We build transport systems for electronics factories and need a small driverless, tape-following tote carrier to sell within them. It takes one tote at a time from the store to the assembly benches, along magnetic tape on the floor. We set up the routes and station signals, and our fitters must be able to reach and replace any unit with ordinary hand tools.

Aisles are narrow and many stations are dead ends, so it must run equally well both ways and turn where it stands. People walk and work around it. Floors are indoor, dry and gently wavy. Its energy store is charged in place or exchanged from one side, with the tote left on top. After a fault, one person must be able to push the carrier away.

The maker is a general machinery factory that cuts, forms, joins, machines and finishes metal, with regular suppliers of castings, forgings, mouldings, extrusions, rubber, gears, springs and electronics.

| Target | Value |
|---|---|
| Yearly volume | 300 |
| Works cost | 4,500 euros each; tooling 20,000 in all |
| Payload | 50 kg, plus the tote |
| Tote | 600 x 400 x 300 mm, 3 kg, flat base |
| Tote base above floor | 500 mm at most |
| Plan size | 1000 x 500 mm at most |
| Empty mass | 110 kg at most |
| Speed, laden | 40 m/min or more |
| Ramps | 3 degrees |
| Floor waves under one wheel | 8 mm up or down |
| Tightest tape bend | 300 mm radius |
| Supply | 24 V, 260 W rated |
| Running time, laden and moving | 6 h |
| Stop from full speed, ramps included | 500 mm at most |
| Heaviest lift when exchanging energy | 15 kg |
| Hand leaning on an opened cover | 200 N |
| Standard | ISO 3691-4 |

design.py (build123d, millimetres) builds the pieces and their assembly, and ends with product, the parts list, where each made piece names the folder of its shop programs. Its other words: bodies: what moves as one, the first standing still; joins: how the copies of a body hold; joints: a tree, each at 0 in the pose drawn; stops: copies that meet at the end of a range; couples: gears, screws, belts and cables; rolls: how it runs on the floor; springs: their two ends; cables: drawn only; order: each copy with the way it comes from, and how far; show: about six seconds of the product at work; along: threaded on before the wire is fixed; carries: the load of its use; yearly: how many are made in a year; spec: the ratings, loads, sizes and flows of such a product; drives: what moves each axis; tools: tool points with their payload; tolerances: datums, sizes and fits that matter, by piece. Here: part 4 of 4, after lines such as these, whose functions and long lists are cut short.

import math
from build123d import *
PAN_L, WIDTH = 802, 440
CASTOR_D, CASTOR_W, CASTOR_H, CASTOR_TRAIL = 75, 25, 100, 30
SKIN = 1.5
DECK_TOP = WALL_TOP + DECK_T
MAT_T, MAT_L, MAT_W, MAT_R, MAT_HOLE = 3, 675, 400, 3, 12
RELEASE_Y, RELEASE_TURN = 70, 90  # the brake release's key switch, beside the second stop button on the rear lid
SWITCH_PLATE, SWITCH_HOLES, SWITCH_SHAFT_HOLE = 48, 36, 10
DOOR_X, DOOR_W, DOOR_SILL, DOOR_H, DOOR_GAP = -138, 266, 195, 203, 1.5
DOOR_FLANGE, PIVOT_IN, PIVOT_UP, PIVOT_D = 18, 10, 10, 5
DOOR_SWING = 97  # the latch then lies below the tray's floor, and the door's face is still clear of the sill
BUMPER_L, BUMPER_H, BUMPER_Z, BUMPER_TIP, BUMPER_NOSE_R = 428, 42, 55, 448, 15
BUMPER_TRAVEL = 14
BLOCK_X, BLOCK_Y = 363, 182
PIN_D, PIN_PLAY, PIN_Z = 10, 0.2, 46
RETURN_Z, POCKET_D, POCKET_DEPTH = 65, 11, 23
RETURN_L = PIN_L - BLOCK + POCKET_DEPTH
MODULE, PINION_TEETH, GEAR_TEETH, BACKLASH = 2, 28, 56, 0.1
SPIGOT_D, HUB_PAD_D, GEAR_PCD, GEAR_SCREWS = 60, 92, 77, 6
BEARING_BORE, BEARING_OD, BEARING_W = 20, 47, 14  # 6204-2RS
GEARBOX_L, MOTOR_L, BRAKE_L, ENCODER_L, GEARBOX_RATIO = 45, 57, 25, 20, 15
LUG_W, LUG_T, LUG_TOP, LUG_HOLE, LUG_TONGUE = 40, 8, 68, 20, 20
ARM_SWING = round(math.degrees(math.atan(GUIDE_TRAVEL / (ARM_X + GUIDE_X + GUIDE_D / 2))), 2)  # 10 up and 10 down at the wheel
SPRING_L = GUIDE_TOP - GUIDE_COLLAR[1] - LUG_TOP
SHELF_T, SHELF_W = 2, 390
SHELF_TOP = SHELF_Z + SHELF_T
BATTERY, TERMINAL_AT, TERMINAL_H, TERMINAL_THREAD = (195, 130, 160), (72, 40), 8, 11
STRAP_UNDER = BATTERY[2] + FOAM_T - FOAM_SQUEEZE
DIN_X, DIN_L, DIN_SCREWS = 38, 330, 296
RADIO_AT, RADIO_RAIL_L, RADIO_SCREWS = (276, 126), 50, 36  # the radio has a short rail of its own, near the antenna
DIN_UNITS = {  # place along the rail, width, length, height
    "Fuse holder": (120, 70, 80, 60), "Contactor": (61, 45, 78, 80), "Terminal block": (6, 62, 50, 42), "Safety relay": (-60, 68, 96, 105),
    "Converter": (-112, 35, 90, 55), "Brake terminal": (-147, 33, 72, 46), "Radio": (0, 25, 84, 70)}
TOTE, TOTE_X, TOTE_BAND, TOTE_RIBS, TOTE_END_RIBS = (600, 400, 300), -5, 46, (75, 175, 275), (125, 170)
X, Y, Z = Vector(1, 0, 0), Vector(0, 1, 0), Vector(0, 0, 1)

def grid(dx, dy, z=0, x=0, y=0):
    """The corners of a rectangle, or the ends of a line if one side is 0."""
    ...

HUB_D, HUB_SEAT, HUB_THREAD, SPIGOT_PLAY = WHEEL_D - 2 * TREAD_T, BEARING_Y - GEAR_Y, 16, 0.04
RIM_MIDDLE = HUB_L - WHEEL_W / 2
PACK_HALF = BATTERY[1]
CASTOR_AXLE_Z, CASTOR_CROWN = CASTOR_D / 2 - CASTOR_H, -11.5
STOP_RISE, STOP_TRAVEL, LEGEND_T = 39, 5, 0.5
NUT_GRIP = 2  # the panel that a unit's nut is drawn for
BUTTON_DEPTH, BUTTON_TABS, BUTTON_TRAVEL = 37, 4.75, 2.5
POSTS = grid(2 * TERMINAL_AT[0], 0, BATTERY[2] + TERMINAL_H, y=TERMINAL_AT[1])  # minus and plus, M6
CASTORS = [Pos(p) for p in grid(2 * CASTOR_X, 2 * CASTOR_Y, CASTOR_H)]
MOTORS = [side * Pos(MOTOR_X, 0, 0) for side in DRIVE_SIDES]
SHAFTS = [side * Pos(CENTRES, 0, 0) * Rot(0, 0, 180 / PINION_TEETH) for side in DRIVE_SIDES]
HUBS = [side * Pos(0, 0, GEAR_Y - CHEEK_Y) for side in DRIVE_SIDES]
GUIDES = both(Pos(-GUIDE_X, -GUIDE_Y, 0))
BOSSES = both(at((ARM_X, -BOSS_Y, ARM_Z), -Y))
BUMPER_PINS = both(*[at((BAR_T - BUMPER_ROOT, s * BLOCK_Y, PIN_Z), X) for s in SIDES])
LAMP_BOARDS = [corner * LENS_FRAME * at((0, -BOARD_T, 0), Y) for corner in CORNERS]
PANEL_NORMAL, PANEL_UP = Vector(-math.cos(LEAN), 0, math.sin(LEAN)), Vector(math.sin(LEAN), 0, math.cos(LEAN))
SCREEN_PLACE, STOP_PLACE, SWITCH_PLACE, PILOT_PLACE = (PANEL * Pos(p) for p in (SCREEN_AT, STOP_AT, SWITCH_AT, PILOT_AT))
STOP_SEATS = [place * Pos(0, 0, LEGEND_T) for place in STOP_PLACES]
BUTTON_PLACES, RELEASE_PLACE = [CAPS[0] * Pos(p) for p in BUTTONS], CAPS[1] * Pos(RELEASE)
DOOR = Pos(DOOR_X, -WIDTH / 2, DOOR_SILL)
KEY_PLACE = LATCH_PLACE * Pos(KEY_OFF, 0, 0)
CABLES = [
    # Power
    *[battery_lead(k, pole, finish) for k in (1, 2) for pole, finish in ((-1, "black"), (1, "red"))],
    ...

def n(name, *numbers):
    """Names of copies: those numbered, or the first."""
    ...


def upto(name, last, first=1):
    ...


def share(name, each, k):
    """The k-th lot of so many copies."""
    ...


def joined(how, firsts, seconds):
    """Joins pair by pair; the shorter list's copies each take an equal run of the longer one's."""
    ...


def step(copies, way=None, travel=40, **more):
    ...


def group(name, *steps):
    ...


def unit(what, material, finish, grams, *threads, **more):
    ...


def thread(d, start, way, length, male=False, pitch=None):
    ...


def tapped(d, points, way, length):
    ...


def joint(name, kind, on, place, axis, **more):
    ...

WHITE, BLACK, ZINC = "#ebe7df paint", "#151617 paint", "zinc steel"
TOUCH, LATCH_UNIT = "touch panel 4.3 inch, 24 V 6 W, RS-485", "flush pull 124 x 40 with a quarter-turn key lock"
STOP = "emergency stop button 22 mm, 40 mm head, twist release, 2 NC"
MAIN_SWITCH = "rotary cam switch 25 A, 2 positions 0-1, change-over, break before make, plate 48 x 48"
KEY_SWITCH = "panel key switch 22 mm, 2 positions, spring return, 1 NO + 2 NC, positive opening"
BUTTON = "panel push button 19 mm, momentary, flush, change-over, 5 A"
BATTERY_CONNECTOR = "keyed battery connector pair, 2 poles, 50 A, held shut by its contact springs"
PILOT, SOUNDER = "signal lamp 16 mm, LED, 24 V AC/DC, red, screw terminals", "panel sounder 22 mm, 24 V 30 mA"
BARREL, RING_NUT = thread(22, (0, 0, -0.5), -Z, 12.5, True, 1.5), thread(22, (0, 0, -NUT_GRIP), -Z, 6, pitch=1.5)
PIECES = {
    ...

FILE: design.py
    "Sounder": unit(SOUNDER, "PA6", "black plastic", 18, BARREL),
    "Sounder nut": unit(SOUNDER, "PA6", "black plastic", 3, RING_NUT),
    "Pilot lamp": unit(PILOT, "PC", "#b01a20 plastic", 8.5, thread(16, (0, 0, 0), -Z, 23.4, True, 1)),
    "Pilot lamp nut": unit(PILOT, "PA6", "black plastic", 1, thread(16, (0, 0, -NUT_GRIP), -Z, 4, pitch=1)),
    "Touch panel": unit(TOUCH, "ABS", "#9a9b9c plastic", 230),
    "Touch glass": unit(TOUCH, "glass", "#8f9cf5 plastic", 30),
    "Touch clamp": unit("panel mounting clip with M4 screw", "PA6", "black plastic", 3),
    "Stop legend": unit("emergency stop legend plate 50 mm, yellow", "ABS", "yellow plastic", 1),
    "Stop body": unit(STOP, "PA6", "black plastic", 14, BARREL),
    "Stop head": unit(STOP, "PA6", "#b5141b plastic", 14),
    "Stop nut": unit(STOP, "PA6", "grey plastic", 4, RING_NUT),
    "Stop contacts": unit(STOP, "PA6", "grey plastic", 28),
    "Main switch plate": unit(MAIN_SWITCH, "ABS", "#5c5e60 plastic", 9),
    "Main switch face": unit(MAIN_SWITCH, "PC", "#5c5e60 plastic", 2.3),
    "Main switch body": unit(MAIN_SWITCH, "PA6", "black plastic", 60, *tapped(4, grid(SWITCH_HOLES, SWITCH_HOLES, -SKIN), -Z, 12)),
    "Main switch knob": unit(MAIN_SWITCH, "PA6", "black plastic", 10),
    "Button body": unit(BUTTON, "stainless steel 304", "#3a3b3d paint", 21.6, thread(19, (0, 0, 0), -Z, 16, True, 1)),
    "Button": unit(BUTTON, "stainless steel 304", "#2a2b2d paint", 3.6),
    "Button nut": unit(BUTTON, "brass", "nickel", 4.2, thread(19, (0, 0, -NUT_GRIP), -Z, 3, pitch=1)),
    "Release body": unit(KEY_SWITCH, "PA6", "black plastic", 12, thread(22, (0, 0, -SKIN), -Z, 11.5, True, 1.5)),
    "Release key": unit(KEY_SWITCH, "zinc", "chrome", 24),
    "Release nut": unit(KEY_SWITCH, "PA6", "grey plastic", 4, RING_NUT),
    "Release contacts": unit(KEY_SWITCH, "PA6", "grey plastic", 40),
    "Battery": unit("sealed lead-acid battery 12 V 33 Ah, 195 x 130 x 160", "ABS", "#33363a plastic", 9600, *tapped(6, POSTS, -Z, TERMINAL_THREAD)),
    "Pole fuse": unit("battery post fuse 30 A with its M6 lug, in an insulating case", "PA6", "red plastic", 25),
    "Pole lug": unit("battery lug M6, in an insulating case", "PA6", "black plastic", 15),
    **{name: unit(BATTERY_CONNECTOR, "PC", "grey plastic", 40) for name in ("Battery socket", "Battery plug")},
    "DIN rail": unit(f"top hat rail EN 60715 35 x 7.5, {DIN_L} long", ZINC, ZINC, 117),
    "Radio rail": unit(f"top hat rail EN 60715 35 x 7.5, {RADIO_RAIL_L} long", ZINC, ZINC, 18),
    "Fuse holder": unit("rail fuse holder 10 x 38, 4-pole, with fuses of 20 A, 10 A, 4 A and 2 A", "PA6", "#d8d8d2 plastic", 250),
    "Terminal block": unit("rail terminal block, 7 ways, 32 A, bridged as plus and minus", "PA6", "#8c9096 plastic", 110),
    "Brake terminal": unit("rail terminal block, 4 separate ways of 4 clamps each, with a varistor across the brakes' two ways", "PA6", "#8c9096 plastic", 70),
    "Contactor": unit("contactor 2-pole 32 A DC with a mirror contact, coil 24 V 3 W", "PA6", "#d8d8d2 plastic", 360),
    "Safety relay": unit("configurable safety relay 24 V 6 W, 28 inputs, eight safe outputs of 2 A, speed and direction monitor for two encoders, manual reset, contactor monitoring",
                         "PA6", "#f0c419 plastic", 440),
    "Converter": unit("DC-DC converter 18-36 V to 24 V 60 W", "PC", "#3a4f8a plastic", 200),
    "Radio": unit("wireless LAN serial server 24 V 2 W", "ABS", "#2c2f33 plastic", 150),
    "Motor driver": unit("brushless motor driver 24 V, 10 A rated, 20 A peak, CAN, with safe torque off, encoder loop-through and an inrush limiter", "aluminium", "black anodised", 300),
    "Tote": unit("antistatic stacking tote 600 x 400 x 300", "PP", "#101113 plastic", 2900, prop=True),
}

HANDS, ENDS = ((1, "left", -Y), (2, "right", Y)), ((1, "front", -X), (2, "rear", X))
CORNER_NAMES = ("front left", "front right", "rear left", "rear right")

BODIES = {
    "chassis": n("Chassis pan"),
    "door": [*n("Door"), *n("Latch body"), *n("Latch clamp"), *n("Latch screw", 1, 2)],
    "latch": [*n("Latch barrel"), *n("Latch tongue")],
    "stop button": n("Stop head"),
    "rear stop button": n("Stop head", 2),
    "main switch": n("Main switch knob"),
    "brake release": n("Release key"),
}
JOINTS = [
    joint("door", "hinge", "chassis", DOOR * Pos(0, PIVOT_IN, PIVOT_UP), X, range=[0, DOOR_SWING], after={"latch": 90}, holds_by=["Door washer-5", "Door-1"]),
    joint("latch", "hinge", "door", KEY_PLACE, Y, range=[0, 90], holds_by=["Latch barrel-1", "Latch body-1"]),
    joint("stop button", "slide", "chassis", STOP_SEATS[0] * Pos(0, 0, STOP_RISE), -PANEL_NORMAL, range=[0, STOP_TRAVEL]),
    joint("rear stop button", "slide", "chassis", STOP_SEATS[1] * Pos(0, 0, STOP_RISE), -Z, range=[0, STOP_TRAVEL]),
    joint("main switch", "hinge", "chassis", SWITCH_PLACE, PANEL_NORMAL, range=[0, 60]),
    joint("brake release", "hinge", "chassis", RELEASE_PLACE, -Z, range=[0, RELEASE_TURN]),
]
COUPLES, DRIVES, SPRINGS = [], [], []
STOPS = [{"joint": "door", "at": angle, "between": ["Door-1", pin]} for angle in (0, DOOR_SWING) for pin in n("Door pin", 3, 4)]
for k, hand, way in HANDS:
    arm, post = f"{hand} suspension", GUIDES[k - 1].position
    BODIES[arm] = [*share("Arm bush", 2, k), *share("Bearing inner ring", 2, k), *[copy for name in ("Motor screw", "Cover screw", "Cover nut") for copy in share(name, 4, k)],
                   *[f"{name}-{k}" for name in ("Drive cheek", "Arm boss", "Spring lug", "Axle", "Gearbox", "Motor stator", "Brake body", "Encoder", "Gear guard",
                                                "Gear cover", "Axle collar", "Bearing spacer", "Axle washer", "Axle screw")]]
    BODIES[f"{hand} wheel"] = [*n("Wheel hub", k), *n("Wheel tread", k), *n("Wheel gear", k), *n("Circlip", k),
                               *share("Gear screw", GEAR_SCREWS, k), *share("Bearing outer ring", 2, k)]
    BODIES[f"{hand} pinion"] = [f"{name}-{k}" for name in ("Gearbox shaft", "Pinion", "Pinion key", "Pinion washer", "Pinion screw")]
    BODIES[f"{hand} rotor"] = [*n("Motor rotor", k), *n("Brake disc", k)]
    JOINTS += [joint(arm, "hinge", "chassis", BOSSES[k - 1], -way, range=[-ARM_SWING, ARM_SWING]),
               joint(f"{hand} wheel", "hinge", arm, HUBS[k - 1] * Pos(0, 0, RIM_MIDDLE), -Y),
               joint(f"{hand} pinion", "hinge", arm, SHAFTS[k - 1], -Y), joint(f"{hand} rotor", "hinge", arm, MOTORS[k - 1], -Y)]
    STOPS += [{"joint": arm, "at": angle, "between": [f"Spring lug-{k}", buffer]} for angle, buffer in zip((ARM_SWING, -ARM_SWING), share("Buffer", 2, k))]
    SPRINGS.append({"copy": f"Drive spring-{k}", "from": [arm, list(post + Z * LUG_TOP)], "to": ["chassis", list(post + Z * (LUG_TOP + SPRING_L))]})
    COUPLES += [{"follows": f"{hand} pinion", "drive": f"{hand} wheel", "ratio": -GEAR_TEETH / PINION_TEETH, "between": [f"Pinion-{k}", f"Wheel gear-{k}"]},
                {"follows": f"{hand} rotor", "drive": f"{hand} pinion", "ratio": GEARBOX_RATIO, "between": [f"Motor rotor-{k}", f"Gearbox shaft-{k}"], "unit": True}]
    # 0.32 N m x 30 at 80% takes 5.5 A; the driver gives 4 A continuous, and 11 A for 2 s; 3000 rpm / 30 is 47 m/min
    DRIVES.append({"joint": f"{hand} wheel", "by": [f"Motor stator-{k}", f"Motor rotor-{k}"], "rated": 5.5, "peak": 15, "speed": 600, "brake": True})
for k, (corner, place) in enumerate(zip(CORNER_NAMES, CASTORS), 1):
    BODIES[f"{corner} swivel"], BODIES[f"{corner} castor"] = n("Castor fork", k), n("Castor wheel", k)
    JOINTS += [joint(f"{corner} swivel", "hinge", "chassis", place, Z),
               joint(f"{corner} castor", "hinge", f"{corner} swivel", place * Pos(CASTOR_TRAIL, 0, CASTOR_AXLE_Z), -Y)]
    spring = Pos(0, 0, RETURN_Z - PIN_Z) * BUMPER_PINS[k - 1]
    SPRINGS.append({"copy": f"Bumper spring-{k}", "from": [f"{ENDS[(k - 1) // 2][1]} bumper", list(spring.position)],
                    "to": ["chassis", list((spring * Pos(0, 0, RETURN_L)).position)]})
for k, end, way in ENDS:
    BODIES[f"{end} bumper"] = [*n("Bumper bar", k), *n("Bumper profile", k), *n("Bumper tie", k),
                               *[copy for name in ("Bumper cap", "Bumper pin", "Bar screw", "Tie screw") for copy in share(name, 2, k)]]
    JOINTS.append(joint(f"{end} bumper", "slide", "chassis", Pos(way * BLOCK_X + Z * PIN_Z), -way, range=[0, BUMPER_TRAVEL]))
    STOPS += [{"joint": f"{end} bumper", "at": 0, "between": [f"Bumper tie-{k}", f"Bumper block-{2 * k}"]},
              {"joint": f"{end} bumper", "at": BUMPER_TRAVEL, "between": [f"Bumper bar-{k}", f"Bumper stop-{4 * k}"]}]
for k, (name, place) in enumerate(zip(("start", "pause", "reset"), BUTTON_PLACES), 1):
    BODIES[f"{name} button"] = n("Button", k)
    JOINTS.append(joint(f"{name} button", "slide", "chassis", place, -Z, range=[0, BUTTON_TRAVEL]))

JOINS = [
    # MIG fillets on the frame and the arms
    *joined("weld", upto("Castor pad", 4) + upto("Frame post", 4) + upto("Rail strut", 4), n("Chassis pan")),
    *joined("weld", n("Frame post", 1, 3, 2, 4), n("Mid rail", 1, 2)), *joined("weld", n("Rail strut", 1, 3, 2, 4), n("Mid rail", 1, 2)),
    *joined("weld", n("Frame post", 1, 3, 2, 4), n("Top rail", 1, 2)), *joined("weld", upto("Frame post", 4), n("Cross tube", 1, 2)),
    *joined("weld", n("Spring tube", 1, 2, 1, 2), n("Mid rail", 1, 2)), *joined("weld", n("Cross tube", 3, 4, 3, 4), n("Top rail", 1, 2)),
    *joined("weld", n("End tube", 1, 2, 1, 2), n("Top rail", 1, 2)), *joined("weld", upto("Rail strut", 4), n("Fork tube", 2, 1)),
    *joined("weld", n("Fork tube", 1, 2) + upto("Bumper stop", 8), n("Chassis pan")),
    *joined("weld", n("Arm boss", 1, 2) + n("Spring lug", 1, 2), n("Drive cheek", 1, 2) * 2),
    # TIG seams, ground flush, on the noses, and TIG fillets on the tabs; spot welds on the door's frame and the tray
    *joined("weld", n("Button cap") + n("Nose floor") + n("Control panel"), n("Front bow")), *joined("weld", n("Nose cap") + n("Nose floor", 2), n("Rear bow")),
    *joined("weld", n("Door frame") + n("Nose tab", 1, 4), n("Left wall")), *joined("weld", n("Nose tab", 2, 3), n("Right wall")),
    *joined("weld", n("Battery backstop"), n("Battery tray")),
    *joined("weld", upto("Dowel", 12), n("Chassis pan")),  # by capacitor discharge, which leaves no mark on the pan's top
    *joined("crimp", upto("Rivet nut", 16), n("Top rail", 1, 2) + n("Mid rail", 1, 2)),
    *joined("press", upto("Bracket nut", 6), n("Chassis pan")), *joined("press", upto("Plate nut", 12), n("Electrical plate")),
    *joined("press", upto("Cover nut", 8), n("Gear guard", 1, 2)), *joined("press", upto("Fork nut", 4), n("Arm fork", 1, 2)),
    *joined("press", upto("Wall nut", 6), n("Left wall") + n("Right wall")), *joined("press", upto("Nose nut", 4), n("Button cap") + n("Nose cap")),
    *joined("press", n("Strap nut"), n("Battery tray")), *joined("press", upto("Standoff", 6), n("Electrical plate")),
    *joined("press", upto("Connector stud", 4), n("Battery tray")), *joined("press", upto("Arm bush", 4), n("Arm boss", 1, 2)),
    *joined("press", n("Arm pin", 1, 2), n("Arm fork", 1, 2)), *joined("press", n("Axle", 1, 2), n("Drive cheek", 1, 2)),
    *joined("press", upto("Bearing outer ring", 4), n("Wheel hub", 1, 2)), *joined("press", upto("Buffer", 4), n("Guide post", 1, 2)),
    *joined("overmould", n("Wheel tread", 1, 2), n("Wheel hub", 1, 2)),
    *joined("snap", n("Circlip", 1, 2), n("Wheel hub", 1, 2)), *joined("snap", n("Door clip", 1, 2), n("Door pin", 1, 2)),
    *joined("snap", n("Arm clip", 1, 2), n("Arm pin", 1, 2)),
    *joined("snap", n("Cable bush", 1, 2), n("Chassis pan")), *joined("snap", upto("Plate grommet", 3), n("Electrical plate")),
    *joined("snap", [f"{name}-1" for name in DIN_UNITS if name != "Radio"], n("DIN rail")), *joined("snap", n("Radio"), n("Radio rail")),
    *joined("glue", n("Bumper profile", 1, 2), n("Bumper bar", 1, 2)), *joined("glue", upto("Bumper cap", 4), n("Bumper profile", 1, 2)),
    *joined("glue", upto("Lens", 4), n("Front bow") + n("Rear bow")), *joined("glue", n("Deck mat") + n("Touch glass"), n("Deck") + n("Touch panel")),
    *joined("glue", n("Strap pad", 1, 2), n("Battery strap")),
    *joined("glue", n("Signal tie", 1, 2) + n("Power tie") + n("Drive tie"), n("Rail strut", 1, 3) + n("Electrical plate") + n("Spring tube", 2)),
    *joined("clamp", upto("Touch clamp", 4), n("Touch panel")), *joined("rests", n("Tote"), n("Deck mat")),
]


def wheel_steps(k, hand, out):
    return group(
        f"{hand} wheel", step(n("Wheel hub", k)), step(n("Wheel tread", k), in_place="poured"),
        step(n("Bearing outer ring", 2 * k) + n("Bearing inner ring", 2 * k), -out, 70), step(n("Bearing spacer", k), -out, 60),
        step(n("Bearing outer ring", 2 * k - 1) + n("Bearing inner ring", 2 * k - 1), -out), step(n("Circlip", k), -out),
        step(n("Gear cover", k), -out), step(n("Wheel gear", k), -out), step(share("Gear screw", GEAR_SCREWS, k), -out))


def arm_steps(k, hand, out):
    """The arm is built on the bench, with its spring drawn in between the post's collar and the lug, and its pin pressed into the fork."""
    motor = [f"{name}-{k}" for name in ("Gearbox", "Gearbox shaft", "Motor stator", "Motor rotor", "Brake body", "Brake disc", "Encoder")]
    key_way, tail = (SHAFTS[k - 1] * Pos(X)).position - SHAFTS[k - 1].position, X * out.Y
    return group(
        f"{hand} arm", step(n("Drive cheek", k)), step(n("Arm boss", k), -out), step(n("Spring lug", k), out),
        step(n("Arm bush", 2 * k - 1), out), step(n("Arm bush", 2 * k), -out), step(n("Axle", k), -out, 90),
        group(f"{hand} fork", step(n("Arm fork", k)), step(share("Fork nut", 2, k), -Z)),
        step([f"@{hand} fork"], Z, 90), step(n("Arm pin", k), -out, 145), step(n("Arm clip", k), -Z), step(motor, -out),
        group(f"{hand} guard", step(n("Gear guard", k)), step(share("Cover nut", 2, 2 * k - 1), -tail, 6), step(share("Cover nut", 2, 2 * k), tail, 6)),
        step([f"@{hand} guard"], out, 80), step(share("Motor screw", 4, k), out),
        step(n("Pinion key", k), path=[list(key_way * 8), list(out * 30)]), step(n("Pinion", k), out), step(n("Pinion washer", k), out), step(n("Pinion screw", k), out),
        step(n("Axle collar", k), out, 80), step([f"@{hand} wheel"], out, 80), step(n("Axle washer", k), out), step(n("Axle screw", k), out),
        step(share("Cover screw", 2, 2 * k - 1), tail), step(share("Cover screw", 2, 2 * k), -tail, 60),
        group(f"{hand} post", step(n("Guide post", k)), step(n("Buffer", 2 * k - 1), -Z, 60), step(n("Drive spring", k), -Z, 150)),
        step([f"@{hand} post"], Z, 60), step(n("Buffer", 2 * k), -Z), step(n("Stop washer", k), -Z), step(n("Stop screw", k), -Z))


def battery_steps(k):
    return group(f"battery {k}", step(n("Battery", k)), step(n("Pole lug", k) + n("Pole fuse", k), Z), step(share("Pole screw", 2, k), Z))


def stop_steps(k, out):
    return [step(n("Stop legend", k), out), step(n("Stop body", k) + n("Stop head", k), out), step(n("Stop nut", k), -out), step(n("Stop contacts", k), -out)]


def bumper_steps(k, end, out):
    switches = [step(n("Bumper switch", 2 * k - 1), Y * -out.X), step(n("Bumper switch", 2 * k), Y * out.X),
                step(share("Bumper switch screw", 2, 2 * k - 1), Y * -out.X), step(share("Bumper switch screw", 2, 2 * k), Y * out.X)]
    return group(
        f"{end} bumper", step(n("Bumper bar", k)), step(share("Bumper pin", 2, k), -out), step(share("Bar screw", 2, k), out),
        step(n("Bumper profile", k), out), step(n("Bumper cap", 2 * k - 1), Y * out.X), step(n("Bumper cap", 2 * k), Y * -out.X),
        step(share("Bumper spring", 2, k), -out), step(share("Bumper block", 2, k), -out, 50), *switches,
        step(n("Bumper tie", k), -out), step(share("Tie screw", 2, k), -out))


def light_steps(k):
    inward = LAMP_BOARDS[k - 1].position - (LAMP_BOARDS[k - 1] * Pos(Z)).position
    out = ENDS[(k - 1) // 2][2]
    return [group(f"light {k}", step(n("Lens", k)), step(n("Lamp board", k), inward), step(share("Lamp screw", 2, k), inward)), step([f"@light {k}"], -out, 70)]


def cap_steps(name, copy, k, out):
    return group(name, step([copy]), step(share("Nose nut", 2, k), out, 8))


ORDER = [
    step(n("Chassis pan")), step(upto("Bracket nut", 6), Z), step(upto("Dowel", 12), -Z, 90), step(upto("Bumper stop", 8), -Z, 90), step(upto("Castor pad", 4), -Z, 90),
    step(upto("Frame post", 4) + upto("Rail strut", 4), Z), step(n("Fork tube", 1, 2), Z, 70),
    step(n("Mid rail", 1, 2), Z, 240), step(n("Spring tube", 1, 2) + n("Cross tube", 1, 2), Z, 250), step(n("Top rail", 1, 2), Z),
    step(n("End tube", 1, 2) + n("Cross tube", 3, 4), Z), step(upto("Rivet nut", 16), Z), step(n("Cable bush", 1, 2), Z),
    step(n("Signal tie", 1, 2), -Y), step(n("Drive tie"), X),  # the ties are drawn shut only once the cables lie in them

    *[s for k, hand, out in HANDS for s in (
        wheel_steps(k, hand, out), arm_steps(k, hand, out), step([f"@{hand} arm"], -Z, 170), step(share("Fork screw", 2, k), Z, 60))],
    step(n("Post screw", 1, 2), Z, 60),
    *[step(n("Castor plate", k) + n("Castor fork", k) + n("Castor wheel", k), -Z, 90) for k in range(1, 5)],
    *[step(n("Castor screw", *range(k, 17, 2)), path=[[0, 0, -16], list(out * 6), [0, 0, -90]]) for k, _, out in HANDS],

    *[s for k, out in ((1, X), (2, -X), (3, X)) for s in (
        group(f"floor sensor {k}", step(n("Sensor bracket", k)), step(n("Tape sensor", k) if k < 3 else n("Tag reader"), out), step(share("Sensor screw", 2, k), -out)),
        step([f"@floor sensor {k}"], -Z, 90), step(share("Bracket screw", 2, k), -Z, 15))],
    *[step(n("Scanner", k) + n("Scanner window", k), out, 70) for k, _, out in ENDS], step(upto("Scanner screw", 4), -Z, 15),
    step(n("Antenna"), Z), step(n("Antenna nut"), -Z),
    *[s for k, end, out in ENDS for s in (bumper_steps(k, end, out), step([f"@{end} bumper"], -Z, 90))], step(upto("Block screw", 4), Z),

    group("tray", step(n("Battery tray")), step(n("Strap nut"), -Z), step(upto("Connector stud", 4), -X), step(n("Battery backstop"), Z),
          step(n("Battery socket", 1, 2), X), step(upto("Connector nut", 4), X)),
    group("electrics", step(n("Electrical plate")), step(upto("Standoff", 6) + upto("Plate nut", 12), -Z), step(upto("Plate grommet", 3), Z),
          step(n("Power tie"), Z), step(n("Sounder"), -Z, 50), step(n("Sounder nut"), Z, 50), step(n("DIN rail") + n("Radio rail"), Z),
          step(upto("Rail screw", 4), Z), step([f"{name}-1" for name in DIN_UNITS], Z), step(n("Motor driver", 1, 2), Z), step(upto("Driver screw", 8), Z),
          step(n("Controller board"), Z), step(upto("Board screw", 6), Z)),
    step(["@tray"], path=[[0, 0, 6], [0, -420, 0]]), step(["@electrics"], path=[[0, 0, 10], [0, -420, 0]]),
    *[step(share("Shelf screw", 4, k), path=[[0, 0, 18], list(out * 60)]) for k, _, out in HANDS],

    group("door", step(n("Door")), step(n("Latch body") + n("Latch barrel"), -Y), step(n("Latch clamp"), Y), step(n("Latch screw", 1, 2), Y)),
    group("left wall", step(n("Left wall")), step(upto("Wall nut", 3), Z), step(n("Door frame"), Y), step(n("Nose tab", 1), -X), step(n("Nose tab", 4), X),
          step(["@door"], path=[[0, -30, 0], [0, 0, 22], [0, -70, 0]]), step(n("Latch tongue"), Y), step(upto("Door washer", 8), Y, 90), step(n("Stay wave washer", 1, 2), Y),
          step(n("Door pin", 1, 3), -X, 12), step(n("Door pin", 2, 4), X, 12), step(upto("Door clip", 4), Y, 15)),
    group("right wall", step(n("Right wall")), step(upto("Wall nut", 6, 4), Z), step(n("Nose tab", 2), -X), step(n("Nose tab", 3), X),
          step(n("Charge socket"), Y), step(n("Charge socket nut"), -Y)),
    battery_steps(2), step(["@battery 2"], -Y, 370), step(n("Battery plug", 2), Z, 20),
    battery_steps(1), step(["@battery 1"], -Y, 240), step(n("Battery plug", 1), Z, 20),
    group("strap", step(n("Battery strap")), step(n("Strap pad", 1, 2), -Z)),
    step(["@strap"], Vector(0, -1, 0.05), 280, turn={"at": [DOOR_X, PACK_HALF, SHELF_TOP + STRAP_UNDER + SHELF_T], "axis": [1, 0, 0], "angle": -3}),
    step(n("Wing screw"), Z, 15),
    step(["@left wall"], path=[[0, 0, 1.5], [0, -6, 0], [0, 0, 26], [0, -200, 0]]),  # the stays' tips pass over the mid rail
    step(["@right wall"], path=[[0, 0, 1.5], [0, 200, 0]]), step(upto("Wall screw", 6), -Z, 15),

    cap_steps("front lid", "Button cap-1", 1, -X), cap_steps("rear lid", "Nose cap-1", 2, X),
    group("front nose", step(n("Front bow")), step(n("Control panel"), X, 70), step(["@front lid"], Z), step(n("Nose floor", 1), -Z),
          *light_steps(1), *light_steps(2),
          step(n("Touch panel") + n("Touch glass"), PANEL_NORMAL, 70),
          *[step(share("Touch clamp", 2, k), path=[list(PANEL_UP * way), list(PANEL_NORMAL * -50)]) for k, way in ((1, 4), (2, -4))],
          *stop_steps(1, PANEL_NORMAL), step(n("Main switch body"), -PANEL_NORMAL), step(n("Main switch plate"), PANEL_NORMAL), step(upto("Main switch screw", 4), PANEL_NORMAL),
          step(n("Main switch face"), PANEL_NORMAL), step(n("Main switch knob"), PANEL_NORMAL), step(n("Pilot lamp"), PANEL_NORMAL, 70), step(n("Pilot lamp nut"), -PANEL_NORMAL),
          *[step(n("Button body", k) + n("Button", k), Z, 50) for k in (1, 2, 3)], step(upto("Button nut", 3), path=[[0, 0, -39], [60, 0, 0]])),
    group("rear nose", step(n("Rear bow")), step(["@rear lid"], Z), step(n("Nose floor", 2), -Z), *light_steps(3), *light_steps(4),
          *stop_steps(2, Z), step(n("Release body") + n("Release key"), Z), step(n("Release nut"), -Z), step(n("Release contacts"), -Z)),
    *[s for k, end, out in ENDS for s in (step([f"@{end} nose"], out, 120), step(share("Nose screw", 2, k), -out))],
    step(n("Tab screw", 1, 4), -Y), step(n("Tab screw", 2, 3), Y),
    step(n("Deck"), Z), step(upto("Deck screw", 8), Z), step(n("Deck mat"), Z), step(n("Tote"), Z),
]


PAYLOAD_KG = 50
SWIVELS = [f"{corner} swivel" for corner in CORNER_NAMES]

product = {
    "name": "Tape-guided tote carrier (AGV)",
    "yearly": 300,
    "pieces": PIECES,
    "bodies": BODIES,
    "joins": JOINS,
    "joints": JOINTS,
    "stops": STOPS,
    "couples": COUPLES,
    "drives": DRIVES,
    "springs": SPRINGS,
    "cables": CABLES,
    "rolls": {"along": [-1, 0, 0], "wheels": [*[[f"{hand} wheel", f"Wheel tread-{k}"] for k, hand, _ in HANDS],
                                              *[[f"{corner} castor", f"Castor wheel-{k}"] for k, corner in enumerate(CORNER_NAMES, 1)]]},
    "tools": [{"on": "Deck mat-1", "at": [TOTE_X, 0, DECK_TOP + MAT_T], "payload_kg": PAYLOAD_KG}],
    "carries": [{"on": ["Deck mat-1"], "newtons": PAYLOAD_KG * 9.81}],
    "tolerances": {"Wheel hub": {"features": [{"at": [0, 0, HUB_SEAT + BEARING_W / 2], "size": "JS7"}]}},  # 47 N7: the bearings' outer rings turn under the load
    "order": ORDER,
    "show": [
        {"move": {"start button": BUTTON_TRAVEL}, "light": True, "seconds": 0.3},
        {"move": {"start button": 0, "roll": 600}, "seconds": 1.4},
        {"move": {"left suspension": ARM_SWING, "roll": 670}, "seconds": 0.2},
        {"move": {"left suspension": 0, "right suspension": ARM_SWING, "roll": 740}, "seconds": 0.2},
        {"move": {"right suspension": 0, "roll": 800}, "seconds": 0.2},
        {"move": {"front bumper": BUMPER_TRAVEL}, "seconds": 0.3},
        {"move": {"front bumper": 0, "roll": 700, **dict.fromkeys(SWIVELS, 180)}, "seconds": 0.5},
        {"move": {"roll": 0}, "seconds": 1.4},
        {"move": {"stop button": STOP_TRAVEL, "main switch": 60, "latch": 90}, "seconds": 0.4},
        {"move": {"door": DOOR_SWING}, "seconds": 0.8},
        {"move": {"door": 0}, "seconds": 0.6},
        {"move": {"latch": 0, "stop button": 0, "main switch": 0, **dict.fromkeys(SWIVELS, 0)}, "seconds": 0.3},
    ],
    "spec": {
        "size": [2 * BUMPER_TIP, WIDTH, None],
        "grams": 83000,
        "loads": [{"joint": "door", "newtons": 200}],  # a hand that leans on the open door
        "volts": 24, "watts": 260,
        "run_hours": 6,  # laden and never standing it takes about 90 W, of 560 Wh usable; standing two fifths of the time, it lasts a shift of 8
    },
}
